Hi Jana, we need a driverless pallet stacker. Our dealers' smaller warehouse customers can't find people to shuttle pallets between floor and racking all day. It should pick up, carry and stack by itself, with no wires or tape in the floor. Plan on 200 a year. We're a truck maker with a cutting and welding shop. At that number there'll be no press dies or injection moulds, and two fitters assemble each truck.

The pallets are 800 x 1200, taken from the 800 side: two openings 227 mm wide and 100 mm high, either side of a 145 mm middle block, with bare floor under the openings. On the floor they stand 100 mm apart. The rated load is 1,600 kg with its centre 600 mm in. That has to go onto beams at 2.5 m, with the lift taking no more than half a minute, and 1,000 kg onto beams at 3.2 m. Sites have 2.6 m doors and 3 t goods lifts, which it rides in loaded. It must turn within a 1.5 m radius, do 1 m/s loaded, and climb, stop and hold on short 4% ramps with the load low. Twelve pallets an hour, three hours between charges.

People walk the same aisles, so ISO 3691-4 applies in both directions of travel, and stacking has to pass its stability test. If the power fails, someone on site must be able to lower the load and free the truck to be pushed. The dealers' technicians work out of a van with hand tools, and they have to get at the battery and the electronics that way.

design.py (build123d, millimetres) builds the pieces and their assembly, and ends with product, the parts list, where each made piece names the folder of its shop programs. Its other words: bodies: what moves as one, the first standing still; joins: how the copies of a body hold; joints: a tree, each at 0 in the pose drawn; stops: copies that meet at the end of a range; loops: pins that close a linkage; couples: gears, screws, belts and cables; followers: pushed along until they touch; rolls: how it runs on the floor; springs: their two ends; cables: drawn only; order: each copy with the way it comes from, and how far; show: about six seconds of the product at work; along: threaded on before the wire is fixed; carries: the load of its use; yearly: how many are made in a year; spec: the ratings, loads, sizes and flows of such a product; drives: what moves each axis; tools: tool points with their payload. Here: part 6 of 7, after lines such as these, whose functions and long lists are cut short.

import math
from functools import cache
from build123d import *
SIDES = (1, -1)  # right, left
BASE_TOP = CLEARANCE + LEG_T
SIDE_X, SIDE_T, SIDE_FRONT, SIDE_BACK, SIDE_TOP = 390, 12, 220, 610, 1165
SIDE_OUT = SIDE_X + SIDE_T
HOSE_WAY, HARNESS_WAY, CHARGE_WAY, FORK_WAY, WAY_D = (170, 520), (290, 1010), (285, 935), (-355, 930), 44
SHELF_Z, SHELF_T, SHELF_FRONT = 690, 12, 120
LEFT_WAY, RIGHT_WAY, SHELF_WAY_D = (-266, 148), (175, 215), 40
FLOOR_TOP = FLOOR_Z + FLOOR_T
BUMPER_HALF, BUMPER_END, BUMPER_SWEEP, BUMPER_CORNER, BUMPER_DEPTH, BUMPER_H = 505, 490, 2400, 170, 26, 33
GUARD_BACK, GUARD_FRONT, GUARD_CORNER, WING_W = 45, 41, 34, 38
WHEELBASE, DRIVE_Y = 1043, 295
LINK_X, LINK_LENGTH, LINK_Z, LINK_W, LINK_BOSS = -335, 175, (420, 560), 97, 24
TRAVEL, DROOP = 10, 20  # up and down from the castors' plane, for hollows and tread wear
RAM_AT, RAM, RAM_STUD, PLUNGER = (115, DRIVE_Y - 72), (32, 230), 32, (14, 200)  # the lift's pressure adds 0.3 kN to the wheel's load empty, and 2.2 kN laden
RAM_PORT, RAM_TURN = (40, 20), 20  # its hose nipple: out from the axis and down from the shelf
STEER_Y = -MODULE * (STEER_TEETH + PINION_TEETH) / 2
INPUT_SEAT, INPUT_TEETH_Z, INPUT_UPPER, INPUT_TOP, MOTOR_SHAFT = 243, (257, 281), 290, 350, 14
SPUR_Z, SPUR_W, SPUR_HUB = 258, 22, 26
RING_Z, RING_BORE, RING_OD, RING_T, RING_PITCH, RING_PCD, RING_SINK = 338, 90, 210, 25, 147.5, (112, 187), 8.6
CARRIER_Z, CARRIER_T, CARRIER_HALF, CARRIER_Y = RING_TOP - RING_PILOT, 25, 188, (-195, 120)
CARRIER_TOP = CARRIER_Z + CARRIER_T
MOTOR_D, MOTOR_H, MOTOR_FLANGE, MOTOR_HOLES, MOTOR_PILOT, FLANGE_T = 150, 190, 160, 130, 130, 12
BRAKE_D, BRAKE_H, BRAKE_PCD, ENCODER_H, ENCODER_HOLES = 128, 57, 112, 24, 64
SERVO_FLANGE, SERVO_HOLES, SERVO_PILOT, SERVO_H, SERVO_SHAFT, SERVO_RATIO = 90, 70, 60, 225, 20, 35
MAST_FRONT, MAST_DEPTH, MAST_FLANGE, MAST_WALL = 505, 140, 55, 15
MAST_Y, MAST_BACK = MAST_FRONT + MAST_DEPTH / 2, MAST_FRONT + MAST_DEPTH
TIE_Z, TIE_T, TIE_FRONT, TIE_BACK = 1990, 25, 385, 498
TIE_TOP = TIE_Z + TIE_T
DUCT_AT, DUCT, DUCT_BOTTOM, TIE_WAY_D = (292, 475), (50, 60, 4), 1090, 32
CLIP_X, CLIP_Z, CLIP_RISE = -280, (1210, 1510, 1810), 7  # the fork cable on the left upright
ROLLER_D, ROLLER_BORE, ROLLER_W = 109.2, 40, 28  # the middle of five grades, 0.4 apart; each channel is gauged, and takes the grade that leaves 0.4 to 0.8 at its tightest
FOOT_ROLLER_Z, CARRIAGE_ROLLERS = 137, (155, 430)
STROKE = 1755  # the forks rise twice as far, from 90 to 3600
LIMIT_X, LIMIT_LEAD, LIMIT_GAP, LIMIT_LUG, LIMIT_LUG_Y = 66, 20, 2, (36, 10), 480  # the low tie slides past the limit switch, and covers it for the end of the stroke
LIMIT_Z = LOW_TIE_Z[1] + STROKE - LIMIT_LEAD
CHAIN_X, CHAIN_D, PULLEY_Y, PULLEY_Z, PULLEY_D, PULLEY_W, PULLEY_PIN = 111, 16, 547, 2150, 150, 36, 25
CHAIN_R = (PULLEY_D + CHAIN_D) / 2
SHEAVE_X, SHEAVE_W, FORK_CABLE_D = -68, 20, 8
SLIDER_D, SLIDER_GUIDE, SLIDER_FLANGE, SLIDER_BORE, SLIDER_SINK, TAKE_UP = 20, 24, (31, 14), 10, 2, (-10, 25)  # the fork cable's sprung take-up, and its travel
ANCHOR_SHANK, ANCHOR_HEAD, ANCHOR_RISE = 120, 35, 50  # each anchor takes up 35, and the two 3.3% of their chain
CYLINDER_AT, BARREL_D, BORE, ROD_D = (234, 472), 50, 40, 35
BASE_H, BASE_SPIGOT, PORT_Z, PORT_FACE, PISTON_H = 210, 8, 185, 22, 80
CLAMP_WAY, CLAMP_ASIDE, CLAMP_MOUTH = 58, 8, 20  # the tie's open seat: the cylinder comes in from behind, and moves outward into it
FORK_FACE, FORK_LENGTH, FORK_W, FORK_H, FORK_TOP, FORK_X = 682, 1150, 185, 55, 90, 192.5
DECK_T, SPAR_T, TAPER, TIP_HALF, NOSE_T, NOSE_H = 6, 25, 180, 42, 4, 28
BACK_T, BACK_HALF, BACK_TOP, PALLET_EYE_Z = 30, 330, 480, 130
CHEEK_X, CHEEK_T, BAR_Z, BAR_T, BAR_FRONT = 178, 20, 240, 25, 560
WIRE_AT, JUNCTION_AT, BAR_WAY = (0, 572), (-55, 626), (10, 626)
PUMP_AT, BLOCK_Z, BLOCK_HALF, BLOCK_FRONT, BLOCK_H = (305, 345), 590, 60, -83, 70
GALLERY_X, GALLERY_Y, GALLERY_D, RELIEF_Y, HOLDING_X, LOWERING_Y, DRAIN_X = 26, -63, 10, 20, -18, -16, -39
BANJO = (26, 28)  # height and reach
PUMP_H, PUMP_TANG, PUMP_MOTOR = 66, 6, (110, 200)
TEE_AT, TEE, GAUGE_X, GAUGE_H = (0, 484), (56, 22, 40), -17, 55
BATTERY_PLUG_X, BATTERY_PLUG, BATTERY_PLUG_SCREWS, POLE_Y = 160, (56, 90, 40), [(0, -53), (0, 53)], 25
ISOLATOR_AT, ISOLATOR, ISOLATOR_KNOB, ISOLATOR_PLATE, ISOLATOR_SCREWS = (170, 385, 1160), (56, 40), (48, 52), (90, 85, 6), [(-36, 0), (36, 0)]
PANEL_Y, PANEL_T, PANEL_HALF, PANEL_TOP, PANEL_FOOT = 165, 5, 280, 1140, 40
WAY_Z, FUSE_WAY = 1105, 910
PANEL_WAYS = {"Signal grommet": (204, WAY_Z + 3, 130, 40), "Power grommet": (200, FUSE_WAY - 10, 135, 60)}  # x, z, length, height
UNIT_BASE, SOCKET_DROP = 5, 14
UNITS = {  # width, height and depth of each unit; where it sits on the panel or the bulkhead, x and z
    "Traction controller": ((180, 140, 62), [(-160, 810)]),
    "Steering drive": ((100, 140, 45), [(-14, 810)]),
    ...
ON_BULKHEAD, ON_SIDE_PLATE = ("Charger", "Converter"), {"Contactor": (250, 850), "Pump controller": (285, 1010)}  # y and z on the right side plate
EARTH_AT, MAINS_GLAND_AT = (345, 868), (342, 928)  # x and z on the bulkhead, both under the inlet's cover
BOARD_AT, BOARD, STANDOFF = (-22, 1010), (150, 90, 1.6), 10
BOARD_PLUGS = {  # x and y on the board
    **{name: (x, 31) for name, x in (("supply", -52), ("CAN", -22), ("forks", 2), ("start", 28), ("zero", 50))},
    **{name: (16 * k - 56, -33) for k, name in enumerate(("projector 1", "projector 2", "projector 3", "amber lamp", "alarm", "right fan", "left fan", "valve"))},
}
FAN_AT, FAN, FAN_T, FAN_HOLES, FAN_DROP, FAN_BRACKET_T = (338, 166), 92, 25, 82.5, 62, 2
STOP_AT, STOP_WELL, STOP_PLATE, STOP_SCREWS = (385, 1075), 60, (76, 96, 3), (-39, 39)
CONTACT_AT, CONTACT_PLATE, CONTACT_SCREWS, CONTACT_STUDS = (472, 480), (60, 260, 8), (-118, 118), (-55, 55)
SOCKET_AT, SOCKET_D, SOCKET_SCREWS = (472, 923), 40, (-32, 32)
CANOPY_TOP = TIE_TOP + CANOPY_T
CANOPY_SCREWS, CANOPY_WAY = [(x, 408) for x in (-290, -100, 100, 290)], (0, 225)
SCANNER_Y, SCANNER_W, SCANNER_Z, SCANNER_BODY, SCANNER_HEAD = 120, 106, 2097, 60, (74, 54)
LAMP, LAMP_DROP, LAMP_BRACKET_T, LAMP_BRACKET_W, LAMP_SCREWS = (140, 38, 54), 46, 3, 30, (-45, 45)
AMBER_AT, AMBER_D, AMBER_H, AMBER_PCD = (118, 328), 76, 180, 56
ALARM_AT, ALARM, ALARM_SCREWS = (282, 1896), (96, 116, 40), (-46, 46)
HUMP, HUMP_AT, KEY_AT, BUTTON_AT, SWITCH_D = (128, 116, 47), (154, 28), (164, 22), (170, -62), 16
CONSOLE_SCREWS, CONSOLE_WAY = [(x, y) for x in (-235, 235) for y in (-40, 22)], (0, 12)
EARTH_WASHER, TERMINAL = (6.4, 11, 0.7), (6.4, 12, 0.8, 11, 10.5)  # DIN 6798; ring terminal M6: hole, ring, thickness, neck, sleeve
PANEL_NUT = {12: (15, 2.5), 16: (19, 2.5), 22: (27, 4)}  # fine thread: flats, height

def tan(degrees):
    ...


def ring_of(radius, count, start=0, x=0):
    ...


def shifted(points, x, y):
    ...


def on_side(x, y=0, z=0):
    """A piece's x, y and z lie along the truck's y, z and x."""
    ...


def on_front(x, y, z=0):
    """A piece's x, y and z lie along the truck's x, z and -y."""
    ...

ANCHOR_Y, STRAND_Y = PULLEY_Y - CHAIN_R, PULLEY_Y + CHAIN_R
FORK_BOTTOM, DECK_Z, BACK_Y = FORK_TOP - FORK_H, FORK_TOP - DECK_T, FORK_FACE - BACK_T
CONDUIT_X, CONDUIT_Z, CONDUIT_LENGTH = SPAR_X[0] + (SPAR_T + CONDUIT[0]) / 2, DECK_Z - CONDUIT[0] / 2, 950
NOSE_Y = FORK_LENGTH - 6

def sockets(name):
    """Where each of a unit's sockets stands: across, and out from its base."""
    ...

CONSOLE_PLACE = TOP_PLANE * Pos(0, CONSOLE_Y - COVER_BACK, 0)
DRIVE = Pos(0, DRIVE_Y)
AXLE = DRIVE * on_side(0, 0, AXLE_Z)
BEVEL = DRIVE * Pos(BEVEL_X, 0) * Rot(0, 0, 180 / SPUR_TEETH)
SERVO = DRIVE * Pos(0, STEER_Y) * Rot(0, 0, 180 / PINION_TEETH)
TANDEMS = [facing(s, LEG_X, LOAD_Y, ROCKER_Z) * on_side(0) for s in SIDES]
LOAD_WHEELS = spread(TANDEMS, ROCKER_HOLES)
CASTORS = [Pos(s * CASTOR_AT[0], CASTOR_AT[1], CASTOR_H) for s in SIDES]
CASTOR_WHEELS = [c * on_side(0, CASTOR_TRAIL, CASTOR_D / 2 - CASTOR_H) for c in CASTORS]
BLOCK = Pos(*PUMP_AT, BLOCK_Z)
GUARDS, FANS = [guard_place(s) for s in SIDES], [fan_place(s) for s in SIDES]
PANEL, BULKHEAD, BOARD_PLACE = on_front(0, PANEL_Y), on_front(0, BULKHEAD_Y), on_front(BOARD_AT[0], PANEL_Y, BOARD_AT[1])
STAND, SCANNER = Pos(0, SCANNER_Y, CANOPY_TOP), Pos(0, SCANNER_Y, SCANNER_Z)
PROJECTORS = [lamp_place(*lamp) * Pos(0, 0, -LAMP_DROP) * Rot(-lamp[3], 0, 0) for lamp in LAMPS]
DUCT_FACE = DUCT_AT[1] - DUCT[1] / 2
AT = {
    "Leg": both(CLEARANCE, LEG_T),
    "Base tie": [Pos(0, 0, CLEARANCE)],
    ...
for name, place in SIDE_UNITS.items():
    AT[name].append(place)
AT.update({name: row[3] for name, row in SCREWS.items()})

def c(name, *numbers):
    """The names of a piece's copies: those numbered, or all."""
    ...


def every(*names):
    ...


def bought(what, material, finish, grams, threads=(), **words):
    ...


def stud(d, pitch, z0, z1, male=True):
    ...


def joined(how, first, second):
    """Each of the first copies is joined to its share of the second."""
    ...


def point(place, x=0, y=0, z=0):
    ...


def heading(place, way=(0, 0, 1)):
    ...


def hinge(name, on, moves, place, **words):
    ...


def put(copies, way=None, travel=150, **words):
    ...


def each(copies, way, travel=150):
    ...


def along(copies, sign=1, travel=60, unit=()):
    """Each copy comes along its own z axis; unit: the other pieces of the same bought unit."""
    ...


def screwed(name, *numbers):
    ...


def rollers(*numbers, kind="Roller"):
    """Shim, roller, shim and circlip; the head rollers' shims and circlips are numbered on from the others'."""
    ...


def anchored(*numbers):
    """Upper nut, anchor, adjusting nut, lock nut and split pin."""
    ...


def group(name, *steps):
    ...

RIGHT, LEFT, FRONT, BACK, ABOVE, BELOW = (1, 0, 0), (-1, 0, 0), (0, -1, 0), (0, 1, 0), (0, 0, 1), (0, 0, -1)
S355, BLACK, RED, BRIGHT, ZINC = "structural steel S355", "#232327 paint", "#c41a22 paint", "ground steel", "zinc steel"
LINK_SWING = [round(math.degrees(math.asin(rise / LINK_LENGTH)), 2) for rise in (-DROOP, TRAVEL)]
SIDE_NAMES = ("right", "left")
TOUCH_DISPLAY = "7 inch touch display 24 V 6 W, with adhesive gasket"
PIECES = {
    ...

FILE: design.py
    **{name: bought(f"oval rubber grommet for a {length} x {height} slot, {PANEL_T} mm panel", "rubber EPDM", "black rubber", 11) for name, (_, _, length, height) in PANEL_WAYS.items()},
    "Cable clip": bought("self-adhesive cable clamp for 8 mm", "PA6", "black plastic", 2),
    "Earth washer": bought("serrated lock washer DIN 6798 A 6.4", "spring steel", ZINC, 0.4),
    "Earth terminal": bought("insulated ring terminal for an M6 screw, 2.5 mm2", "copper, tinned", "tin", 1.2),
    "Cover pad": bought("self-adhesive rubber washer 6.6 x 24 x 5", "rubber EPDM", "black rubber", 3),
    "Display": bought(TOUCH_DISPLAY, "ABS", "#4a4e66 plastic", 330),
    "Display glass": bought(TOUCH_DISPLAY, "glass", "#9fb0c8 plastic", 30),
    "Push button": bought("push button 16 mm, 24 V, 1 NO", "stainless steel", "steel", 14, stud(SWITCH_D, 1, -0.5, -14)),
    "Key switch": bought("key switch 16 mm, 24 V, with key", "zinc", "black plastic", 35, stud(SWITCH_D, 1, -0.5, -20)),
    "Switch nut": bought("panel nut M16 x 1", "brass", "nickel", 3, stud(SWITCH_D, 1, 0, -PANEL_NUT[SWITCH_D][1], False)),
}

BODIES = {
    "frame": [],
    **{f"{side} tandem": c("Rocker", 2 * k + 1, 2 * k + 2) + c("Rocker bush", 2 * k + 1, 2 * k + 2) + c("Load axle", 2 * k + 1, 2 * k + 2) + c("Load wheel bearings", 2 * k + 1, 2 * k + 2) for k, side in enumerate(SIDE_NAMES)},
    **{f"load wheel {n}": c("Load wheel core", n) + c("Load wheel tread", n) for n in range(1, 5)},
    **{f"{side} castor": c("Castor fork", n) for n, side in enumerate(SIDE_NAMES, 1)},
    **{f"{side} castor wheel": c("Castor wheel", n) for n, side in enumerate(SIDE_NAMES, 1)},
    "lower link": c("Link", 1) + c("Link bush", 1, 2, 3, 4) + c("Link shim", 1, 2, 3, 4),
    "upper link": c("Link", 2) + c("Link bush", 5, 6, 7, 8) + c("Link shim", 5, 6, 7, 8),
    "plunger": c("Ram plunger"),
    "carrier": every("Carrier plate", "Carrier cheek", "Pinion guard", "Drop rod", "Drop nut", "Rod lock nut", "Slewing outer ring", "Outer ring screw", "Traction motor", "Motor screw", "Brake body", "Brake screw", "Encoder case", "Encoder screw",
                     "Steering motor", "Servo screw") + c("Link pin", 3, 4) + c("Link circlip", 3, 4) + c("Spring seat", 1) + c("Inductive switch", 1) + c("Sensor nut", 1),
    "steering pinion": every("Steering shaft", "Steering key", "Steering pinion", "Steering circlip"),
    "gearbox": every("Gear housing", "Gearbox lid", "Lid dowel", "Lid screw", "Gearbox cap", "Cap O-ring", "Cap screw", "Oil plug", "Vent plug", "Sealing ring", "Axle bearing cup", "Axle seal", "Bevel bearing cup", "Input bearing outer ring",
                     "Input seal", "Steering gear", "Slewing inner ring", "Inner ring screw"),
    "drive wheel": every("Wheel axle", "Axle bearing cone", "Crown shim", "Crown wheel", "Axle nut", "Drive wheel centre", "Drive wheel tread", "Wheel screw"),
    "bevel shaft": every("Bevel shaft", "Bevel bearing cone", "Bevel shim", "Spur key", "Spur wheel"),
    "rotor": every("Traction rotor", "Motor key", "Brake key", "Encoder key", "Brake disc", "Encoder hub", "Encoder set screw", "Input pinion", "Pinion cap", "Input bearing inner ring"),
    "inner mast": every("Inner upright", "Mast rail", "Low tie", "Middle tie", "Head plate", "Head band", "Pulley hanger", "Pulley pin", "Sheave pin", "Pulley shim", "Pulley circlip", "Piston", "Piston seal", "Guide ring", "Piston rod", "Rod screw")
    + [copy for name in ("Roller stub", "Roller inner ring", "Roller circlip") for copy in c(name, 1, 2)] + c("Roller shim", 1, 2, 9, 10),
    **{f"{side} pulley": c("Chain pulley", n) + c("Pulley bush", 2 * n - 1, 2 * n) for n, side in enumerate(SIDE_NAMES, 1)},
    "sheave": c("Cable sheave"),
    "take-up": every("Cable slider", "Slider circlip") + c("Cable gland", 1),
    "carriage": every("Carriage plate", "Carriage cheek", "Anchor bar", "Fork spar", "Fork deck", "Fork nose", "Fork conduit", "Photocell", "Junction box", "Junction screw", "Wire eye") + c("Sensor nut", 3, 4, 5)
    + c("Chain anchor", 3, 4) + c("Anchor nut", 3, 4, 7, 8, 11, 12) + c("Split pin", 3, 4)
    + [copy for name in ("Roller stub", "Roller inner ring", "Roller circlip") for copy in c(name, 3, 4, 5, 6)] + c("Roller shim", 3, 4, 5, 6, 11, 12, 13, 14),
    **{f"roller {n}": c("Roller outer ring", n) for n in range(1, 7)},
    **{f"{side} head roller": c("Head roller outer ring", n) for n, side in enumerate(SIDE_NAMES, 1)},
}

OUTER_UPRIGHTS = every("Outer upright", "Left outer upright")
JOINS = [
    *joined("weld", c("Leg"), c("Base tie")), *joined("weld", c("Leg"), c("Bulkhead")),
    *joined("weld", every("Right side plate", "Left side plate"), c("Leg")), *joined("weld", every("Right side plate", "Left side plate"), c("Bulkhead")),
    *joined("weld", every("Castor shelf", "Isolator plate", "Inlet wall"), c("Bulkhead")), *joined("weld", c("Castor shelf"), every("Right side plate", "Left side plate")),
    *joined("weld", c("Link lug"), c("Left side plate")), *joined("weld", c("Link lug"), c("Castor shelf", 2)), *joined("weld", c("Link lug"), c("Shelf")),
    *joined("weld", every("Bulkhead", "Right side plate", "Left side plate"), c("Shelf")),
    *joined("weld", every("Right side plate", "Left side plate", "Skirt", "Scanner guard", "Guard wing"), c("Floor plate")),
    *joined("weld", every("Carrier cheek", "Pinion guard"), c("Carrier plate")),
    *joined("weld", c("Mast foot"), OUTER_UPRIGHTS), *joined("weld", c("Mast stay"), OUTER_UPRIGHTS), *joined("weld", OUTER_UPRIGHTS + c("Switch lug"), c("Mast tie")), *joined("weld", c("Cable duct"), c("Outer upright")),
    *joined("weld", c("Tie cheek"), OUTER_UPRIGHTS), *joined("weld", c("Tie cheek"), c("Mast tie")),
    *joined("weld", c("Inner upright"), c("Low tie")), *joined("weld", c("Inner upright"), c("Middle tie")),
    *joined("weld", c("Mast rail"), c("Inner upright")), *joined("weld", every("Inner upright", "Head band", "Pulley hanger"), c("Head plate")),
    *joined("weld", c("Roller stub", 1, 2), c("Inner upright")), *joined("weld", c("Roller stub", 3, 4, 5, 6), c("Carriage cheek")),
    *joined("weld", c("Cylinder base"), c("Barrel")), *joined("weld", c("Cylinder collar"), c("Barrel")),
    *joined("weld", every("Carriage cheek", "Anchor bar", "Fork spar", "Fork deck"), c("Carriage plate")), *joined("weld", c("Carriage cheek"), c("Anchor bar")),
    *joined("weld", c("Fork spar"), c("Fork deck")), *joined("weld", c("Fork nose"), c("Fork deck")), *joined("weld", c("Fork conduit"), c("Fork deck")), *joined("weld", c("Fork spar"), c("Fork nose")),
    *joined("press", c("Rocker bush"), c("Rocker")), *[[f"Load axle-{2 * k + a}", f"Rocker-{2 * k + b}", "press"] for k in (0, 1) for a in (1, 2) for b in (1, 2)],
    *joined("press", c("Spring pin"), c("Leg")), *joined("press", c("Link bush"), c("Link")), *joined("press", c("Pulley bush"), c("Chain pulley")),
    *joined("press", every("Axle bearing cup", "Axle seal", "Lid dowel"), c("Gear housing")), *joined("press", c("Bevel bearing cup"), every("Gear housing", "Gearbox lid")),
    *joined("press", c("Axle bearing cone"), c("Wheel axle")), *joined("press", c("Bevel bearing cone"), c("Bevel shaft")),
    *joined("press", every("Input bearing inner ring", "Pinion cap"), c("Input pinion")), *joined("press", c("Input seal"), c("Steering gear")),
    *joined("press", every("Roller inner ring", "Head roller inner ring"), every("Roller stub", "Head stub")), *joined("press", c("Mast dowel"), c("Leg")), *joined("press", c("Rod seal"), c("Gland")),
    *joined("press", c("Link pin"), ["Link lug-1", "Carrier cheek-1"]), *joined("press", every("Pulley pin", "Sheave pin"), c("Pulley hanger", 2, 4)),
    *joined("press", c("Stay dowel"), c("Mast stay")), *joined("press", c("Stay dowel"), every("Right side plate", "Left side plate")),
    *joined("snap", every("Link circlip", "Pulley circlip", "Roller circlip", "Steering circlip"), every("Link pin", "Pulley pin", "Sheave pin", "Roller stub", "Head stub", "Steering shaft")),
    *joined("snap", c("Guide ring"), c("Piston")), *joined("snap", c("Slider circlip"), c("Cable slider")), *joined("snap", c("Bumper edge"), c("Bumper rail")),
    *joined("stake", c("Split pin"), c("Chain anchor")),  # its legs are bent over the shank
    *joined("snap", every(*PANEL_WAYS), c("Controller panel")), *joined("snap", c("Tie grommet"), c("Mast tie")),
    *joined("snap", c("Grommet"), c("Canopy")), *joined("snap", c("Duct grommet"), c("Cable duct")), *joined("snap", c("Shelf grommet"), c("Shelf")), *joined("snap", c("Bulkhead grommet"), c("Bulkhead")),
    *joined("glue", c("Fascia"), c("Skirt")),
    *joined("glue", c("Cable clip"), c("Left outer upright")), *joined("glue", c("Trim strip"), c("Fascia")), *joined("glue", c("Badge panel"), c("Front cover")),
    *joined("glue", c("Display"), c("Console")), *joined("glue", c("Antenna"), c("Cable duct")), *joined("glue", c("Cover pad"), every("Right side plate", "Left side plate")),
]

JOINTS = [
    hinge("suspension", "frame", "lower link", on_front(LINK_X, DRIVE_Y, LINK_Z[0]), range=LINK_SWING),
    hinge("upper link", "frame", "upper link", on_front(LINK_X, DRIVE_Y, LINK_Z[1])),
    hinge("carrier pivot", "lower link", "carrier", on_front(LINK_X + LINK_LENGTH, DRIVE_Y, LINK_Z[0])),
    {"name": "ram", "type": "slide", "on": "frame", "moves": "plunger", "at": [*RAM_AT, SHELF_Z - RAM[1]], "axis": list(ABOVE), "range": [-DROOP, TRAVEL]},
    hinge("steering", "carrier", "gearbox", DRIVE * Pos(0, 0, RING_Z + RING_T / 2), range=[-180, 180]),
    hinge("steering motor", "carrier", "steering pinion", SERVO * Pos(0, 0, CARRIER_Z)),
    hinge("traction", "gearbox", "drive wheel", AXLE),
    hinge("bevel shaft", "gearbox", "bevel shaft", BEVEL * Pos(0, 0, SPUR_Z)),
    hinge("traction motor", "gearbox", "rotor", DRIVE * Pos(0, 0, INPUT_UPPER)),
    {"name": "lift", "type": "slide", "on": "frame", "moves": "inner mast", "at": [0, MAST_Y, FOOT_ROLLER_Z], "axis": list(ABOVE), "range": [0, STROKE]},
    {"name": "carriage", "type": "slide", "on": "inner mast", "moves": "carriage", "at": [0, MAST_Y, BAR_Z], "axis": list(ABOVE), "range": [0, STROKE]},
    *[hinge(f"{side} pulley", "inner mast", f"{side} pulley", on_side(s * CHAIN_X, PULLEY_Y, PULLEY_Z)) for s, side in zip(SIDES, SIDE_NAMES)],
    hinge("sheave", "inner mast", "sheave", AT["Cable sheave"][0]),
    {"name": "take-up", "type": "slide", "on": "frame", "moves": "take-up", "at": [SHEAVE_X, ANCHOR_Y, TIE_Z], "axis": list(ABOVE), "range": list(TAKE_UP), "holds_by": "load"},  # the fork cable pulls against the spring
    *[hinge(f"roller {n}", "inner mast" if n < 3 else "carriage", f"roller {n}", at * Pos(0, 0, ROLLER_W / 2)) for n, at in enumerate(AT["Roller outer ring"], 1)],
    *[hinge(f"{side} head roller", "frame", f"{side} head roller", at * Pos(0, 0, ROLLER_W / 2)) for side, at in zip(SIDE_NAMES, AT["Head roller outer ring"])],
    *[hinge(f"{side} tandem", "frame", f"{side} tandem", at, range=[-3, 3]) for side, at in zip(SIDE_NAMES, TANDEMS)],
    *[hinge(f"load wheel {n}", f"{SIDE_NAMES[n > 2]} tandem", f"load wheel {n}", at) for n, at in enumerate(LOAD_WHEELS, 1)],
    *[hinge(f"{side} castor", "frame", f"{side} castor", at * Pos(0, 0, -17)) for side, at in zip(SIDE_NAMES, CASTORS)],
    *[hinge(f"{side} castor wheel", f"{side} castor", f"{side} castor wheel", at) for side, at in zip(SIDE_NAMES, CASTOR_WHEELS)],
]

# The head rollers go in while the inner mast still hangs 100 above its rods
ON_THE_CRANE = {copy: [0, 0, 100] for body, copies in BODIES.items() if body in ("inner mast", "carriage", "sheave") or body.startswith("roller") or body.endswith("pulley")
                for copy in copies if not copy.startswith(("Piston", "Guide ring", "Rod screw"))}
ORDER = [
    put(c("Base tie")), put(c("Leg", 1), RIGHT), put(c("Leg", 2), LEFT), put(c("Bulkhead"), FRONT), put(every("Castor shelf", "Isolator plate"), FRONT, 250), put(c("Inlet wall"), BACK),
    group("left side", put(c("Left side plate")), put(c("Link lug"), RIGHT)), put(["@left side"], LEFT, 200), put(c("Right side plate"), RIGHT), put(c("Shelf"), FRONT, 350),
    put(c("Floor plate"), FRONT, 520), put(c("Skirt"), FRONT), put(c("Scanner guard"), FRONT, 250), put(c("Guard wing"), ABOVE, 300),
    *[put(c("Roof pad", n), heading(at, FRONT)) for n, at in enumerate(GUARDS, 1)], *screwed("Roof screw"),
    *along(every("Shelf grommet", "Bulkhead grommet"), travel=20), *[put(c("Safety scanner", n), heading(at, FRONT)) for n, at in enumerate(GUARDS, 1)], *screwed("Scanner guard screw"),
    *[step for k, side in enumerate(SIDE_NAMES) for a, b in [(2 * k + 1, 2 * k + 2)] for step in (
        group(f"{side} rocker", put(c("Rocker", a)), *along(c("Rocker bush", a))),
        group(f"{side} tandem", put(c("Rocker", b)), *along(c("Rocker bush", b)), *along(c("Load axle", a, b), 1, 100), *along(c("Load wheel core", a, b), 1, 100, ("Load wheel tread", "Load wheel bearings")),
              put([f"@{side} rocker"], heading(TANDEMS[k]))),
        put([f"@{side} tandem"], ABOVE))],
    *along(c("Rocker pin"), 1, 140), put(c("Spring pin"), ABOVE),
    put(c("Castor shim"), BELOW, 250), *along(c("Castor plate"), -1, 250, ("Castor fork", "Castor wheel")), put(c("Castor screw"), BELOW, 250),

    group("bevel shaft", put(c("Bevel shaft")), put(c("Bevel shim", 1), BELOW), put(c("Bevel bearing cone", 1), BELOW), put(c("Bevel shim", 2), ABOVE),
          put(c("Spur key"), heading(BEVEL, RIGHT), 30), put(c("Spur wheel"), ABOVE), put(c("Bevel bearing cone", 2), ABOVE)),
    group("input", put(c("Input pinion")), put(c("Pinion cap"), BELOW, 20), put(c("Input bearing inner ring", 1) + c("Input bearing outer ring", 1), BELOW),
          put(c("Input bearing inner ring", 2) + c("Input bearing outer ring", 2), ABOVE)),
    group("meshed shafts", put(["@bevel shaft"]), put(["@input"], LEFT, 60)),  # the spur wheel runs between the pinion's bearings, so the two shafts are lowered together
    group("lid", put(c("Gearbox lid")), put(c("Bevel bearing cup", 2), BELOW), *along(c("Sealing ring", 3)), *along(c("Vent plug"))),
    group("cap", put(c("Gearbox cap")), put(c("Cap O-ring"), LEFT, 40), put(c("Sealing ring", 1), RIGHT), put(c("Oil plug", 1), RIGHT)),
    group("rotor", put(every("Traction motor", "Traction rotor")), put(c("Motor key"), RIGHT), put(c("Brake key"), RIGHT), put(every("Brake body", "Brake disc"), ABOVE), *screwed("Brake screw"),
          put(c("Encoder key"), RIGHT, 20), put(every("Encoder case", "Encoder hub"), ABOVE), *screwed("Encoder screw"), put(c("Encoder set screw"), LEFT, 40)),
    group("servo", put(every("Steering motor", "Steering shaft")), put(c("Steering key"), heading(SERVO, RIGHT)), put(c("Steering pinion"), BELOW), put(c("Steering circlip"), BELOW, 20)),
    *[group(f"sensor {n}", put([sensor]), *along(c("Sensor nut", n), travel=90)) for n, sensor in enumerate(every("Inductive switch", "Photocell", "Droop switch"), 1)],
    group("carrier", put(c("Carrier plate")), put(c("Carrier cheek"), ABOVE), put(c("Pinion guard"), BELOW),
          put(every("Slewing outer ring", "Slewing inner ring"), BELOW), *screwed("Outer ring screw"), put(c("Drop rod"), ABOVE), put(c("Rod lock nut"), BELOW)),
    group("drive unit", put(c("Gear housing")), put(c("Axle bearing cup", 1), LEFT), put(c("Axle bearing cup", 2), RIGHT), put(c("Bevel bearing cup", 1), ABOVE), put(c("Lid dowel"), ABOVE),
          put(c("Axle bearing cone", 1), LEFT), put(c("Axle seal"), LEFT), put(c("Wheel axle"), LEFT, 200), put(c("Axle bearing cone", 2), RIGHT), put(c("Crown shim"), RIGHT), put(["@meshed shafts"], ABOVE, 200),
          put(c("Crown wheel"), RIGHT), put(c("Axle nut"), RIGHT), put(["@cap"], RIGHT), *screwed("Cap screw"), put(["@lid"], ABOVE), *screwed("Lid screw"),
          put(c("Sealing ring", 2), RIGHT), put(c("Oil plug", 2), RIGHT), put(c("Steering gear"), ABOVE), put(c("Input seal"), ABOVE), put(["@carrier"], ABOVE), *screwed("Inner ring screw"), put(["@rotor"], ABOVE), *screwed("Motor screw"),
          put(["@servo"], ABOVE, 300), *screwed("Servo screw"), put(["@sensor 1"], ABOVE), put(every("Drive wheel centre", "Drive wheel tread"), LEFT), *screwed("Wheel screw"),
          put(c("Spring seat", 1), ABOVE, 450), put(c("Drive spring"), ABOVE, 450), put(c("Spring seat", 2), ABOVE, 300)),
    put(every("Traction ram", "Ram plunger"), BELOW), put(c("Ram nut"), ABOVE), put(["@drive unit"], BELOW, 800), *each(c("Drop nut"), ABOVE, 120), put(["@sensor 6"], BACK),
    *[group(name, put(c("Link", n)), *along(c("Link bush", *four)), *along(c("Link shim", *four))) for n, name in ((1, "lower link"), (2, "upper link")) for four in [range(4 * n - 3, 4 * n + 1)]],
    put(["@lower link"], path=[[0, 0, 215], [50, 0, 0], [0, -400, 0]]), put(["@upper link"], path=[[0, 0, 75], [50, 0, 0], [0, -400, 0]]),
    put(c("Link pin"), FRONT, 160),
    *[put(c(name, n, n + 2), path=[[0, 15, 0], [0, 0, SHELF_Z - 40 - z], [50, 0, 0], [0, -450, 0]]) for name in ("Link pin shim", "Link circlip") for n, z in enumerate(LINK_Z, 1)],

    group("power pack", put(c("Valve block")), *along(every("Check valve", "Lowering screw", "Relief valve", "Ram banjo")), *along(every("Holding valve", "Port elbow")), *along(c("Lowering valve")),
          put(c("Pump O-ring"), BELOW), put(c("Gear pump"), BELOW), *screwed("Pump screw"), put(c("Oil tank"), BELOW, 300), *screwed("Tank screw")),
    put(c("Cable gland", 2), FRONT), put(["@power pack"], FRONT, 500), *screwed("Block screw"), put(c("Pump motor"), ABOVE, 600), *screwed("Pump motor screw"),
    *[group(f"{side} stop", put(c("Stop plate", n)), *along(c("Stop button", n)), *along(c("Stop button nut", n), -1)) for n, side in enumerate(SIDE_NAMES, 1)],
    put(["@right stop"], LEFT, 60), put(["@left stop"], RIGHT, 60), *screwed("Stop plate screw"),
    put(c("Contactor", 2) + c("Pump controller"), LEFT, 60), *screwed("Contactor screw"), put(c("Earth washer"), BACK, 20), put(c("Earth terminal"), BACK, 20), *screwed("Earth screw"),
    put(c("Charger"), path=[[0, 0, 90], [0, -350, 0]]), put(c("Converter"), ABOVE), put(c("Charger screw"), path=[[0, -90, 0], [-30, 0, 0], [0, -300, 0]]), put(c("Isolator"), ABOVE), *screwed("Isolator screw"),
    put(c("Panel post"), FRONT), *screwed("Post screw", 1, 2),
    put(c("Controller panel"), FRONT), *screwed("Panel screw"), *screwed("Post screw", 3, 4), put(every(*PANEL_WAYS), BACK, 20),

    put([f"{name}-1" for name, (_, spots) in UNITS.items() if spots and name not in ON_BULKHEAD], FRONT), *screwed("Unit screw"),
    put(c("Standoff"), FRONT), put(c("Interface board"), FRONT), *screwed("Board screw"),
    *[step for n, (s, side) in enumerate(zip(SIDES, SIDE_NAMES), 1) for four in [range(4 * n - 3, 4 * n + 1)] for step in (
        group(f"{side} fan", put(c("Fan bracket", n)), *along(c("Fan", n)), *screwed("Fan screw", *four), *along(c("Fan nut", *four))),
        put([f"@{side} fan"], heading(FANS[n - 1], FRONT)), put(c("Fan bracket screw", 2 * n - 1, 2 * n), path=[[0, 0, -24], [-s * 130, 0, 0], [0, -300, 0]]))],
    put(every("Contact plate", "Charge socket"), RIGHT), *screwed("Contact screw"), put(c("Inlet cover"), BACK), *screwed("Inlet cover screw"),
    put(every("Height encoder", "Hose tee"), ABOVE), *screwed("Height encoder screw"), *screwed("Tee screw"), put(c("Pressure sensor"), ABOVE),

    group("outer mast", put(c("Mast tie")), put(OUTER_UPRIGHTS, BACK), put(every("Mast foot", "Switch lug"), BELOW), put(c("Mast stay", 1) + c("Tie cheek", 1), RIGHT), put(c("Mast stay", 2) + c("Tie cheek", 2), LEFT),
          put(every("Cable duct", "Cable clip"), FRONT), put(c("Tie bar"), BELOW, 420), *screwed("Tie bar screw"), put(c("Duct grommet"), FRONT, 20), put(c("Tie grommet"), ABOVE, 40)),
    put(["@outer mast"], BACK, 1100), put(c("Mast dowel"), ABOVE), *screwed("Mast screw"), put(c("Stay shim"), BACK),
    *along(c("Stay washer", 2, 4)), *screwed("Stay screw", 2, 4), *along(c("Stay dowel")), *along(c("Stay washer", 1, 3)), *screwed("Stay screw", 1, 3),
    *[step for n, side in enumerate(SIDE_NAMES, 1) for step in (
        group(f"{side} rod", put(c("Piston", n)), put(c("Guide ring", n), BELOW, 45), put(c("Piston seal", n), BELOW, 30), put(c("Piston rod", n), ABOVE)),
        group(f"{side} cylinder", put(c("Barrel", n)), put(c("Cylinder base", n), BELOW), put(c("Cylinder collar", n), ABOVE), put([f"@{side} rod"], ABOVE, 2000), put(c("Gland", n), ABOVE, 350), put(c("Rod seal", n), ABOVE, 300)),
        put([f"@{side} cylinder"], path=[[0, 0, 20], [-SIDES[n - 1] * CLAMP_ASIDE, 0, 0], [0, 1100, 0]]))],
    put(c("Cylinder clamp", 1), LEFT, 30), put(c("Cylinder clamp", 2), RIGHT, 30), *screwed("Clamp screw"),
    *along(every("Burst valve", "Breather")), *anchored(1, 2), put(["@sensor 2"], FRONT),
    group("take-up", put(c("Cable slider")), put(c("Cable gland", 1), BELOW), put(c("Take up spring"), ABOVE)), put(["@take-up"], BELOW), put(c("Slider circlip"), ABOVE, 15),
    group("carriage", put(c("Carriage plate")), put(c("Anchor bar"), FRONT), put(c("Carriage cheek"), FRONT), *along(c("Roller stub", 3, 4, 5, 6)), put(c("Fork spar"), BACK), put(c("Fork deck"), BACK), put(every("Fork nose", "Fork conduit"), BELOW),
          *rollers(3, 4, 5, 6), *[put([f"@sensor {n}"], FRONT, 60) for n in (3, 4, 5)], put(c("Junction box"), ABOVE), *screwed("Junction screw"),
          put(c("Wire eye"), BELOW), *anchored(3, 4)),
    *[group(f"{side} pulley", put(c("Chain pulley", n)), *along(c("Pulley bush", 2 * n - 1, 2 * n))) for n, side in enumerate(SIDE_NAMES, 1)],
    group("inner mast", put(c("Head plate")), put(c("Pulley hanger"), BELOW), put(c("Inner upright"), BELOW), put(c("Head band"), FRONT, 250), put(every("Low tie", "Middle tie"), FRONT), *along(c("Roller stub", 1, 2)),
          put(c("Mast rail"), BACK), *rollers(1, 2), put(["@right pulley"], BACK, 250), put(["@left pulley"], BACK, 250),
          put(c("Cable sheave"), BACK, 250), put(c("Sheave pin"), RIGHT, 100), put(c("Pulley pin"), LEFT, 80), *along(c("Pulley shim"), 1, 15), *along(c("Pulley circlip"), 1, 15), put(["@carriage"], BELOW, 450)),
    *[group(f"{side} head roller", put(c("Head stub", n)), *rollers(n, kind="Head roller")) for n, side in enumerate(SIDE_NAMES, 1)],
    put(["@inner mast"], ABOVE, 2250), *[put([f"@{side} head roller"], path=[[0, 0, 85], [0, 150, 0]], aside=ON_THE_CRANE) for side in SIDE_NAMES], *along(c("Head bolt")), *screwed("Rod screw"),
    *along(c("Wear plug")), *along(c("Wear plug nut")),

    group("scanner", put(c("Levelling plate")), put(every("Navigation scanner", "Scanner head"), ABOVE), *screwed("Scanner screw"), put(c("Levelling spacer"), BELOW), put(c("Scanner stand"), BELOW), *screwed("Levelling screw")),
    group("canopy", put(c("Canopy")), put(c("Grommet"), ABOVE, 20), put(c("Lamp bracket"), BELOW), *screwed("Bracket screw"), put(every("Projector", "Projector lens"), BELOW), *screwed("Projector screw"),
          put(every("Amber lamp base", "Amber lamp lens"), BELOW), *screwed("Amber lamp screw"), put(["@scanner"], ABOVE), *screwed("Stand screw")),
    put(every("Voice alarm", "Antenna"), FRONT), *screwed("Alarm screw"), put(["@canopy"], FRONT, 450), *screwed("Canopy screw"),

    put(c("Battery"), path=[[0, 0, 480], [0, -450, 0]]), put(c("Battery screw"), ABOVE, 500), put(c("Battery plug"), ABOVE, 250), put(c("Battery plug screw"), ABOVE, 250),
    put(c("Bumper rail"), FRONT, 520), *screwed("Bumper screw"), put(c("Bumper edge"), FRONT, 520),
    put(c("Fascia"), FRONT), put(c("Trim strip"), FRONT), *along(c("Cover pad")), put(c("Top cover"), ABOVE), *along(c("Cover washer", 7, 8, 9, 10)), *screwed("Top cover screw"),
    group("console", put(c("Console")), *along(c("Display"), unit=["Display glass"]), *along(every("Push button", "Key switch")), *along(c("Switch nut"), -1)),
    group("front cover", put(c("Front cover")), put(c("Badge panel"), FRONT), put(["@console"], heading(CONSOLE_PLACE)), *screwed("Console screw"), *along(c("Console nut"))),
    put(["@front cover"], FRONT, 400), *along(c("Cover washer", *range(1, 7))), *screwed("Cover screw"),
]


def cable(d, finish, *corners):
    """Straight runs between corners, rounded to four diameters where there is room. A corner lies on the frame, or on the body that it names."""
    spots, bodies = [Vector(*p[:3]) for p in corners], [p[3] if len(p) > 3 else "frame" for p in corners]
    ways = [(b - a).normalized() for a, b in zip(spots, spots[1:])]
    setbacks = [0] + [4 * d * tan(a.get_angle(b) / 2) for a, b in zip(ways, ways[1:])] + [0]
    room = [min(1, 0.98 * (b - a).length / (s + t + 1e-9)) for a, b, s, t in zip(spots, spots[1:], setbacks, setbacks[1:])]
    through = [(bodies[0], spots[0], ways[0])]
    for k in range(1, len(spots) - 1):
        back = setbacks[k] * min(room[k - 1], room[k])
        through += [(bodies[k], spots[k] - ways[k - 1] * back, ways[k - 1]), (bodies[k], spots[k] + ways[k] * back, ways[k])]
    through.append((bodies[-1], spots[-1], ways[-1]))
    return {"d": d, "finish": finish, "through": [[body, [round(v, 2) for v in at], [round(v, 3) for v in way]] for body, at, way in through]}


def over_pulley(d, finish, x, start, end, body="frame"):
    """Up from the mast tie, over a pulley of the inner mast and down to the carriage."""
    arc = [["inner mast", [x, round(PULLEY_Y - CHAIN_R * u, 2), round(PULLEY_Z + CHAIN_R * v, 2)], [0, round(v, 3), round(u, 3)]] for u, v in ring_of(1, 8)[:5]]
    return {"d": d, "finish": finish, "through": [[body, [x, ANCHOR_Y, start], list(ABOVE)], *arc, ["carriage", [x, STRAND_Y, end], list(BELOW)]]}


def on(body, *points):
    return [(*p, body) for p in points]


def raised(p, z):
    return (p[0], p[1], z)


def socket(unit, label, copy=1):
    """The top of a unit's terminal or socket."""
    across, out = sockets(unit)[label]
    return tuple(point(AT[unit][copy - 1], across, UNITS[unit][0][1] / 2 - SOCKET_DROP, out))


def out_of(unit, label, z, copy=1):
    p = socket(unit, label, copy)
    return [p, raised(p, z)]


def into(unit, label, z, copy=1):
    return out_of(unit, label, z, copy)[::-1]


def to_unit(unit, label):
    """From behind the panel through its upper slot, along the front and down into a socket."""
    (x, y, _), k = socket(unit, label), list(sockets(unit)).index(label)
    lane, z = x if x > 160 else 195 + 6 * (k % 9), WAY_Z + 7 * (k % 3 - 1)
    return [(lane, RIGHT_WAY[1], z), *[(lane, y, z)] * (lane != x), *into(unit, label, z)]


def onto_board(label, top):
    """Down in front of the board and into one of its sockets."""
    x, y, z = point(BOARD_PLACE, *BOARD_PLUGS[label], STANDOFF + 12)
    front = y - (38 if z > BOARD_AT[1] else 48)
    return [(x, front, top), (x, front, z), (x, y, z)]


def to_board(label):
    k = list(BOARD_PLUGS).index(label)
    lane, z = 154 + 3 * k, WAY_Z + 7 * (k % 3 - 1)
    drop = onto_board(label, z)
    return [(lane, RIGHT_WAY[1], z), (lane, drop[0][1], z), *drop]


def from_safety(label, lane):
    """Down in front of the board's right edge to the lower row of units."""
    x, y, top = 46, 76 + 6 * lane, WAY_Z - 12
    return [*out_of("Safety controller", label, top), (x, y, top), (x, y, LOWER_RUN)]


def from_relay(label, lane):
    """Down beside the panel's right edge."""
    x, y, top = PANEL_HALF + 22, 143 + 5 * lane, WAY_Z - 10
    return [*out_of("Key relay", label, top), (x, y, top), (x, y, LOWER_RUN)]


def from_fuse(label, y):
    """Up from the fuse holder and back through the panel's lower slot."""
    p, top = out_of("Fuse holder", label, FUSE_WAY)
    return [p, top, (p[0], y, FUSE_WAY)]


def lane_of(radius, lane):
    """Eight leads lie round a ninth."""
    return ring_of(radius, 8)[lane] if lane < 8 else (0, 0)


def up_right(lane):
    """Through the shelf's right way and up behind the panel."""
    u, v = lane_of(12, lane)
    return [(RIGHT_WAY[0] + u, RIGHT_WAY[1] + v, z) for z in (SHELF_Z - 40, WAY_Z - 70)]


def down_left(lane, top, bottom):
    """Over to the left and down through the shelf."""
    u, v = lane_of(13, lane)
    return [(LEFT_WAY[0] + u, LEFT_WAY[1] + v, z) for z in (top, bottom)]


def down_duct(lane, top):
    """Down the duct and through the bulkhead."""
    u, v = lane_of(9, lane)
    x, y, z = DUCT_AT[0] + u, DUCT_AT[1] + v, HARNESS_WAY[1] + v
    return [(x, y, top), (x, y, z), (x, 350 + v, z), (215 + u, 270, WAY_Z - 20 + v)]


def from_canopy(lane, *start):
    top = CANOPY_TOP + 14
    return [*start, raised(start[-1], top), (270 + 2 * lane, 380, top), *down_duct(lane, top)]


def from_mast_foot(side, lane, *start):
    """Up behind the bulkhead, through it beside the hose (under it, for side 0), and up through the shelf."""
    x, z = HOSE_WAY[0] + 14 * side, HOSE_WAY[1] - 14 * (not side)
    return [*start, (90 + 8 * side, 462, 360), (x, 462, 440), (x, 462, z), (x, 380, z), (196 + 4 * side, 340, 560), (196 + 4 * side, 250, 590), *up_right(lane)]


def to_charger(label, start, lane):
    [(x, z)] = shifted([lane_of(11, lane)], *CHARGE_WAY)
    return [start, (x, start[1], start[2]), (x, start[1] + 8, z), (x, 375, z), (285, 375, CHARGER_RUN), *into("Charger", label, CHARGER_RUN)]


def in_fork(side):
    x, y, eye = side * CONDUIT_X, BAR_WAY[1], DECK_Z - NOSE_H / 2
    return [(BAR_WAY[0], y, 195), (side * 80, y, 150), (x, y, 130), (x, y, CONDUIT_Z), (x, FORK_FACE + CONDUIT_LENGTH, CONDUIT_Z), (side * FORK_X, FORK_FACE + 1040, eye), (side * FORK_X, FORK_FACE + NOSE_Y - 58, eye)]


def from_console(side, *start):
    """Under the console, down through the cover and forward over the panel."""
    return [*start, point(CONSOLE_PLACE, side * 60, 0, 6), point(CONSOLE_PLACE, side * 7, CONSOLE_WAY[1], 6), (side * 7, CONSOLE_HOLE[1], TOP_RUN)]


POWER, RETURN, SIGNAL = "red rubber", "blue rubber", "black rubber"
LOWER_RUN, CHARGER_RUN, PUMP_RUN, TOP_RUN = 940, 1030, 1095, 1158
PLUS, MONITOR, MINUS = (tuple(point(AT["Battery plug"][0], BATTERY_PLUG[0] / 2, y, BATTERY_PLUG[2] / 2)) for y in (POLE_Y, 0, -POLE_Y))
ISOLATOR_OUT, ISOLATOR_IN = (tuple(point(AT["Isolator"][0], s * ISOLATOR[0] / 4, 0, -ISOLATOR[1] - 12)) for s in SIDES)
PUMP_PLUS, PUMP_MINUS = (tuple(point(AT["Pump motor"][0], x, -20, PUMP_MOTOR[1] + 18)) for x in (-22, 22))
PHASES = [tuple(point(AT["Traction motor"][0], x, -MOTOR_D / 2 - 6, MOTOR_H - 4)) for x in (-26, 0, 26)]
BRAKE_Z, JUNCTION_Z, CONSOLE_HOLE = CARRIER_TOP + MOTOR_H, BAR_Z + BAR_T + 18, tuple(point(CONSOLE_PLACE, *CONSOLE_WAY))
ENCODER_Z, EARTH_LEAD = BRAKE_Z + BRAKE_H + 14, point(AT["Earth terminal"][0], sum(TERMINAL[3:]), 0, 2)
OUTLET, FROM_JUNCTION = tuple(point(AT["Port elbow"][0], 0, -25, 23)), [(JUNCTION_AT[0] + 25, BAR_WAY[1], JUNCTION_Z), (*BAR_WAY, JUNCTION_Z)]
STOP_X, GAUGE_TOP = SIDE_X - 38, point(AT["Pressure sensor"][0], z=GAUGE_H)
RAM_HOSE = point(AT["Ram banjo"][0], -BANJO[1], 0, BANJO[0] / 2 - 3), point(AT["Traction ram"][0], RAM_PORT[0], 0, -RAM_PORT[1])
FORK_GRIP, LOOP_Y, LOOP_DROP = point(AT["Cable gland"][0], z=25), 398, 50

# Rails
#   Battery, 25.6 V and 173 Ah, behind its own protection board and 250 A fuse; 50 mm2 through the battery plug and the isolator to the fuse holder's live bar. Every return goes back to the minus bar, none through the frame.
#   Control, live bar, 15 A fuse, 2.5 mm2: the key relay, which the key switch closes; then the isolated converter, 24 V 10 A, for computer, safety controller and interface board (4 A), and the key inputs of the three
#     motor controllers, which precharge from them. With the key off, both contactors are open and nothing draws current.
#   Line, 50 mm2: contactor 1 feeds the switched bar, and through it all three motors.
#     Traction, 150 A slow fuse, 25 mm2: the traction controller (80 A, 200 peak). Steering, 40 A slow fuse, 10 mm2: the steering drive (21 A, 60 peak).
#     Pump, 200 A slow fuse, 25 mm2: contactor 2, then the pump controller, which starts, ramps and stops the motor (135 A laden, 160 at relief); neither contactor switches its current in normal work.
#   Charging, live bar, 80 A fuse, 25 mm2: the charger (60 A) from the fused mains inlet, whose earth goes to a screw of its own; or the side contacts, dead until its relay closes.
# Loads
#   Traction motor: traction controller, three cores of 16 mm2 down the shelf's left way; its encoder has one output for that controller and one for the safety controller. Brake: the safety controller, the same way.
#   Steering motor and its encoder: steering drive, one hybrid cable down the left way. Pump motor: pump controller.
#   Lowering valve, fans, projectors, amber lamp, voice alarm: the board's eight short-proof low-side switches. Zero switch, start button: its inputs. Each socket has its own resettable fuse.
#   Navigation scanner, antenna, display, battery monitor, charger: computer; CAN links it to the board and the three motor controllers.
#   Stop buttons, bumper edge, safety scanners, droop switch, the charger's inhibit contact: the safety controller, which drops both contactors, takes the three controllers' enables away, and opens the leads of brake, holding valve and lowering valve;
#     the brake falls in and either valve holds the load. The reset button restarts it only if both mirror contacts have closed.
#   Wheel speed, steering angle, fork height, limit switch, lift pressure: the safety controller. It holds travel to 0.3 m/s forks first or with the forks above 500, and the lift to creep over its last 20 mm;
#     it blocks lifting, but not lowering, after 0.5 s over the load chart: 170 bar up to 3000, falling to 137 bar at 3600. The rated loads need 159 and 126 bar, with mast friction and line loss.
#   Without power, and with the front cover off: the lowering screw lets the load down, and the brake's lever frees the wheel.
CABLES = [
    *[over_pulley(CHAIN_D, "blackened steel", s * CHAIN_X, TIE_TOP + ANCHOR_RISE + ANCHOR_HEAD, BAR_Z + BAR_T + ANCHOR_RISE + ANCHOR_HEAD) for s in SIDES],  # leaf chains BL534, drawn round and without their end links
    cable(1, "steel", (*WIRE_AT, BASE_TOP + 85), (*WIRE_AT, BAR_Z - 15, "carriage")),
    cable(16, SIGNAL, OUTLET, raised(OUTLET, HOSE_WAY[1]), (HOSE_WAY[0], 390, HOSE_WAY[1]), (HOSE_WAY[0], 488, HOSE_WAY[1]), (HOSE_WAY[0], 488, 400), (20, TEE_AT[1], 300), (20, TEE_AT[1], BASE_TOP + TEE[2] + 20)),  # hoses, 250 bar
    *[cable(13, SIGNAL, (s * TEE[0] / 2, TEE_AT[1], BASE_TOP + 20), (s * 125, TEE_AT[1], BASE_TOP + 20), (s * 125, CYLINDER_AT[1], BASE_TOP + PORT_Z), point(at, z=30)) for s, at in zip(SIDES, AT["Burst valve"])],
    cable(10, SIGNAL, RAM_HOSE[0], (210, *RAM_HOSE[0][1:]), point(AT["Traction ram"][0], RAM_PORT[0] + 35, 0, -RAM_PORT[1]), RAM_HOSE[1]),

    # Battery and line
    cable(13, POWER, PLUS, (ISOLATOR_IN[0], *PLUS[1:]), raised(ISOLATOR_IN, 1065), ISOLATOR_IN),
    cable(13, POWER, *from_fuse("live", 290), raised(ISOLATOR_OUT, 1070), ISOLATOR_OUT),
    cable(13, RETURN, *from_fuse("battery -", MINUS[1]), (socket("Fuse holder", "battery -")[0], *MINUS[1:]), MINUS),
    cable(13, POWER, *out_of("Fuse holder", "line", 875), *into("Contactor", "in", 875)),
    cable(13, POWER, *out_of("Contactor", "out", 892), *into("Fuse holder", "switched", 892)),
    # Motors
    *[cable(d, finish, *out_of("Fuse holder", fuse + bar, z), *into(unit, pole, z))
      for d, fuse, unit, low in ((10, "traction", "Traction controller", 918), (7, "steering", "Steering drive", 898)) for bar, pole, finish, z in (("", "plus", POWER, low), (" -", "minus", RETURN, low + d))],
    cable(10, POWER, *from_fuse("pump", 237), *into("Contactor", "in", 925, 2)),
    cable(10, POWER, *out_of("Contactor", "out", 930, 2), (280, 262, 930), (280, 272, PUMP_RUN), *into("Pump controller", "plus", PUMP_RUN)),
    cable(10, RETURN, *from_fuse("pump -", 246), (260, 246, PUMP_RUN), *into("Pump controller", "minus", PUMP_RUN)),
    cable(10, POWER, *out_of("Pump controller", "motor +", PUMP_RUN), (PUMP_PLUS[0], 298, PUMP_RUN), raised(PUMP_PLUS, 930), PUMP_PLUS),
    cable(10, RETURN, *out_of("Pump controller", "motor -", PUMP_RUN), (285, PUMP_MINUS[1], PUMP_RUN), (285, PUMP_MINUS[1], 1030), raised(PUMP_MINUS, 920), PUMP_MINUS),
    *[cable(8, "orange rubber", *out_of("Traction controller", phase, 905 + 9 * k), *down_left(lane, 905 + 9 * k, 628 + 9 * k), *on("carrier", raised(p, 628 + 9 * k), p))
      for k, (phase, lane, p) in enumerate(zip("UVW", (4, 1, 0), PHASES))],
    cable(5, SIGNAL, *out_of("Traction controller", "encoder", 895), *down_left(2, 895, 665), *on("carrier", (0, 235, ENCODER_Z), (0, DRIVE_Y - 25, ENCODER_Z))),
    cable(9, "orange rubber", *out_of("Steering drive", "motor", 945), *down_left(8, 945, 660),
          *on("carrier", (85, 150, 660), (85, DRIVE_Y + STEER_Y, CARRIER_TOP + SERVO_H - 55), (43, DRIVE_Y + STEER_Y, CARRIER_TOP + SERVO_H - 55))),
    # Charging
    *[cable(10, finish, *to_charger(label, (SIDE_X - 12, CONTACT_AT[0], CONTACT_AT[1] + v), lane)) for label, v, lane, finish in zip(("dock -", "dock +"), CONTACT_STUDS, (4, 6), (RETURN, POWER))],
    cable(8, SIGNAL, (SIDE_OUT - 32, SOCKET_AT[0], MAINS_GLAND_AT[1]), *[(MAINS_GLAND_AT[0], y, MAINS_GLAND_AT[1]) for y in (SOCKET_AT[0], 365)], (300, 365, CHARGER_RUN), *into("Charger", "mains", CHARGER_RUN)),
    cable(3, "green rubber", (SIDE_OUT - 32, SOCKET_AT[0], SOCKET_AT[1] - 12), (EARTH_AT[0], SOCKET_AT[0], SOCKET_AT[1] - 12), raised(EARTH_LEAD, SOCKET_AT[1] - 12), EARTH_LEAD),
    *[cable(10, finish, *run, raised(run[-1], CHARGER_RUN), *into("Charger", pole, CHARGER_RUN)) for finish, pole, run in ((POWER, "plus", from_fuse("charger", 305)), (RETURN, "minus", from_fuse("charger -", 317)))],
    cable(5, SIGNAL, *out_of("Charger", "CAN", 1050), (200, 300, 1050), *to_unit("Computer", "charger")),
    cable(4, SIGNAL, *out_of("Charger", "interlock", 1044), (210, 300, 1044), *to_unit("Safety controller", "charger")),
    # Key and control supply
    cable(5, POWER, *from_relay("plus", 0), *into("Fuse holder", "control", LOWER_RUN)),
    cable(4, RETURN, *from_relay("minus", 1), *into("Fuse holder", "relay -", LOWER_RUN)),
    cable(4, POWER, *from_relay("traction", 2), *into("Traction controller", "key", LOWER_RUN)),
    cable(4, POWER, *from_relay("steering", 3), *into("Steering drive", "key", LOWER_RUN)),
    cable(4, POWER, *out_of("Pump controller", "key", WAY_Z + 8), *to_unit("Key relay", "pump")),
    cable(5, POWER, *out_of("Converter", "plus", TOP_RUN), (230, 300, TOP_RUN), *to_unit("Key relay", "converter")),
    cable(5, RETURN, *from_fuse("converter -", 270), (250, 300, TOP_RUN), *into("Converter", "minus", TOP_RUN)),
    cable(7, SIGNAL, *out_of("Converter", "board", TOP_RUN), (235, 300, TOP_RUN), *to_board("supply")),
    cable(6, SIGNAL, *out_of("Converter", "computer", TOP_RUN), (243, 300, TOP_RUN), *to_unit("Computer", "supply")),
    cable(6, SIGNAL, *out_of("Converter", "safety", TOP_RUN), (258, 300, TOP_RUN), *to_unit("Safety controller", "supply")),
    # Data
    cable(5, SIGNAL, MONITOR, (190, *MONITOR[1:]), *to_unit("Computer", "battery")),
    cable(5, SIGNAL, *out_of("Computer", "board", WAY_Z), *onto_board("CAN", WAY_Z)),
    cable(5, SIGNAL, *out_of("Computer", "drives", WAY_Z - 12), (-98, 110, WAY_Z - 12), (-98, 110, LOWER_RUN), *into("Traction controller", "CAN in", LOWER_RUN)),
    cable(5, SIGNAL, *out_of("Traction controller", "CAN out", 890), *into("Steering drive", "CAN in", 890)),
    cable(5, SIGNAL, *out_of("Steering drive", "CAN out", FUSE_WAY), (226, 150, FUSE_WAY), (226, 232, FUSE_WAY), (275, 232, PUMP_RUN + 10), *into("Pump controller", "CAN", PUMP_RUN + 10)),
    cable(5, SIGNAL, *out_of("Computer", "safety", 1128), *into("Safety controller", "computer", 1128)),
    # Safety controller
    cable(5, SIGNAL, *from_safety("line coil", 0), *into("Contactor", "coil", LOWER_RUN)),
    cable(5, SIGNAL, *from_safety("steering", 1), *into("Steering drive", "safety", LOWER_RUN)),
    cable(5, SIGNAL, *from_safety("traction", 2), *into("Traction controller", "safety", LOWER_RUN)),
    cable(5, SIGNAL, *from_safety("brake", 3), *down_left(3, LOWER_RUN, 655), *on("carrier", (-100, 250, 655), (-100, DRIVE_Y, BRAKE_Z + 38), (-BRAKE_D / 2, DRIVE_Y, BRAKE_Z + 38))),
    cable(5, SIGNAL, *from_safety("encoder", 4), *down_left(7, LOWER_RUN, 662), *on("carrier", (-80, DRIVE_Y, ENCODER_Z), (-25, DRIVE_Y, ENCODER_Z))),
    cable(6, SIGNAL, *from_safety("left scanner", 5), *down_left(5, LOWER_RUN, SHELF_Z - 150), point(GUARDS[1], 0, 90, 400), point(GUARDS[1], 0, 90, 50), point(GUARDS[1], 0, GUARD_BACK, 50)),
    cable(6, SIGNAL, point(GUARDS[0], 0, GUARD_BACK, 50), point(GUARDS[0], 0, 90, 50), point(GUARDS[0], 0, 90, 400), (215, 185, 520), *up_right(0), *to_unit("Safety controller", "right scanner")),
    cable(5, SIGNAL, *out_of("Contactor", "coil", 940, 2), (310, 225, 940), (290, 225, WAY_Z), *to_unit("Safety controller", "pump coil")),
    cable(4, SIGNAL, *out_of("Pump controller", "safety", WAY_Z + 14), *to_unit("Safety controller", "pump")),
    cable(4, SIGNAL, (492, BUMPER_END, 50), (492, BUMPER_END + 16, 50), (440, BUMPER_END + 16, 66), (SIDE_OUT + 6, 450, FLOOR_TOP + 3), (SIDE_OUT + 6, 210, FLOOR_TOP + 3), (345, 198, FLOOR_TOP + 3), (345, 198, 200), (345, 186, 290),
          (345, 186, 480), (215, 178, 540), *up_right(5), *to_unit("Safety controller", "bumper")),
    cable(5, SIGNAL, (STOP_X, STOP_AT[0] - 10.5, STOP_AT[1]), (STOP_X, 350, STOP_AT[1]), (250, 335, STOP_AT[1]), *to_unit("Safety controller", "right stop")),
    cable(5, SIGNAL, (-STOP_X, STOP_AT[0] - 10.5, STOP_AT[1]), (-STOP_X, 180, STOP_AT[1]), (-290, 145, 1122), *into("Safety controller", "left stop", 1122)),
    cable(5, SIGNAL, point(BLOCK, -BLOCK_HALF - 45, LOWERING_Y - 18, BLOCK_H / 2), (200, 260, BLOCK_Z + BLOCK_H / 2), (170, 220, 605), *up_right(4), *to_unit("Safety controller", "valve out")),
    cable(5, SIGNAL, *[point(AT["Holding valve"][0], z=z) for z in (56, 84)], (200, 190, 600), *up_right(6), *to_unit("Safety controller", "holding")),
    cable(4, SIGNAL, *from_mast_foot(0, 7, *[point(AT["Droop switch"][0], z=z) for z in (58, 75)]), *to_unit("Safety controller", "droop")),
    cable(5, SIGNAL, *out_of("Safety controller", "valve in", WAY_Z + 14), *onto_board("valve", WAY_Z + 14)),
    cable(6, SIGNAL, *from_mast_foot(1, 2, (WIRE_AT[0] + 34, WIRE_AT[1] - 40, 125), (70, WIRE_AT[1] - 40, 125), (70, 462, 125)), *to_unit("Safety controller", "height")),
    cable(5, SIGNAL, *from_mast_foot(-1, 8, GAUGE_TOP, raised(GAUGE_TOP, 230)), *to_unit("Safety controller", "pressure")),
    cable(4, SIGNAL, *from_canopy(4, point(AT["Inductive switch"][1], z=98), (LIMIT_X, 388, LIMIT_Z), (LIMIT_X, 388, TIE_Z - 6), (205, 388, TIE_Z - 6), (205, 345, TIE_Z - 6)), *to_unit("Safety controller", "limit")),
    # Interface board
    cable(4, SIGNAL, point(AT["Fan"][0], -30, -FAN / 2, 12), point(AT["Fan"][0], -30, -FAN / 2 - 25, 12), (220, 180, 560), *up_right(3), *to_board("right fan")),
    cable(4, SIGNAL, *onto_board("left fan", LOWER_RUN)[::-1], *down_left(6, LOWER_RUN, 550), point(AT["Fan"][1], 30, -FAN / 2 - 28, 12), point(AT["Fan"][1], 30, -FAN / 2, 12)),
    cable(4, SIGNAL, *on("carrier", point(AT["Inductive switch"][0], z=98), point(AT["Inductive switch"][0], z=150)), (200, 345, 480), (200, 240, 580), *up_right(1), *to_board("zero")),
    *[cable(5, SIGNAL, *from_canopy(k, point(at, 0, LAMP[1] / 2 - 4, 10), point(at, 0, LAMP[1] / 2 + 25, 10), raised(hole, TIE_TOP - 35)), *to_board(f"projector {k + 1}"))
      for k, (at, hole) in enumerate(zip(PROJECTORS, (CANOPY_WAY, (205, 262), (-205, 262))))],
    cable(5, SIGNAL, *from_canopy(3, (*AMBER_AT, TIE_TOP)), *to_board("amber lamp")),
    cable(4, SIGNAL, (DUCT_AT[0], DUCT_FACE, ALARM_AT[1]), *down_duct(6, ALARM_AT[1]), *to_board("alarm")),
    cable(FORK_CABLE_D, SIGNAL, *on("take-up", FORK_GRIP, raised(FORK_GRIP, FORK_GRIP[2] - LOOP_DROP), (SHEAVE_X, LOOP_Y, FORK_GRIP[2] - LOOP_DROP)),
          (SHEAVE_X, LOOP_Y, TIE_Z - 25), (-270, LOOP_Y, TIE_Z - 25), *[(CLIP_X, MAST_FRONT - CLIP_RISE, z) for z in (TIE_Z - 110, 1100)],
          (FORK_WAY[0], 485, 1000), *[(FORK_WAY[0], y, FORK_WAY[1]) for y in (485, 185)], (-295, 150, FORK_WAY[1]), (-295, 150, WAY_Z + 8), *onto_board("forks", WAY_Z + 8)),
    over_pulley(FORK_CABLE_D, SIGNAL, SHEAVE_X, FORK_GRIP[2], JUNCTION_Z + 10, "take-up"),
    *[cable(4, SIGNAL, *on("carriage", *FROM_JUNCTION, *in_fork(s))) for s in SIDES],
    cable(4, SIGNAL, *on("carriage", *FROM_JUNCTION, (*BAR_WAY, 200), (0, 600, 170), (0, 600, PALLET_EYE_Z), (0, FORK_FACE - 58, PALLET_EYE_Z))),
    # Navigation, radio and console
    cable(7, SIGNAL, *from_canopy(8, point(SCANNER, 0, SCANNER_W / 2 + 16, 20), point(SCANNER, 0, SCANNER_W / 2 + 45, 20)), *to_unit("Computer", "navigation")),
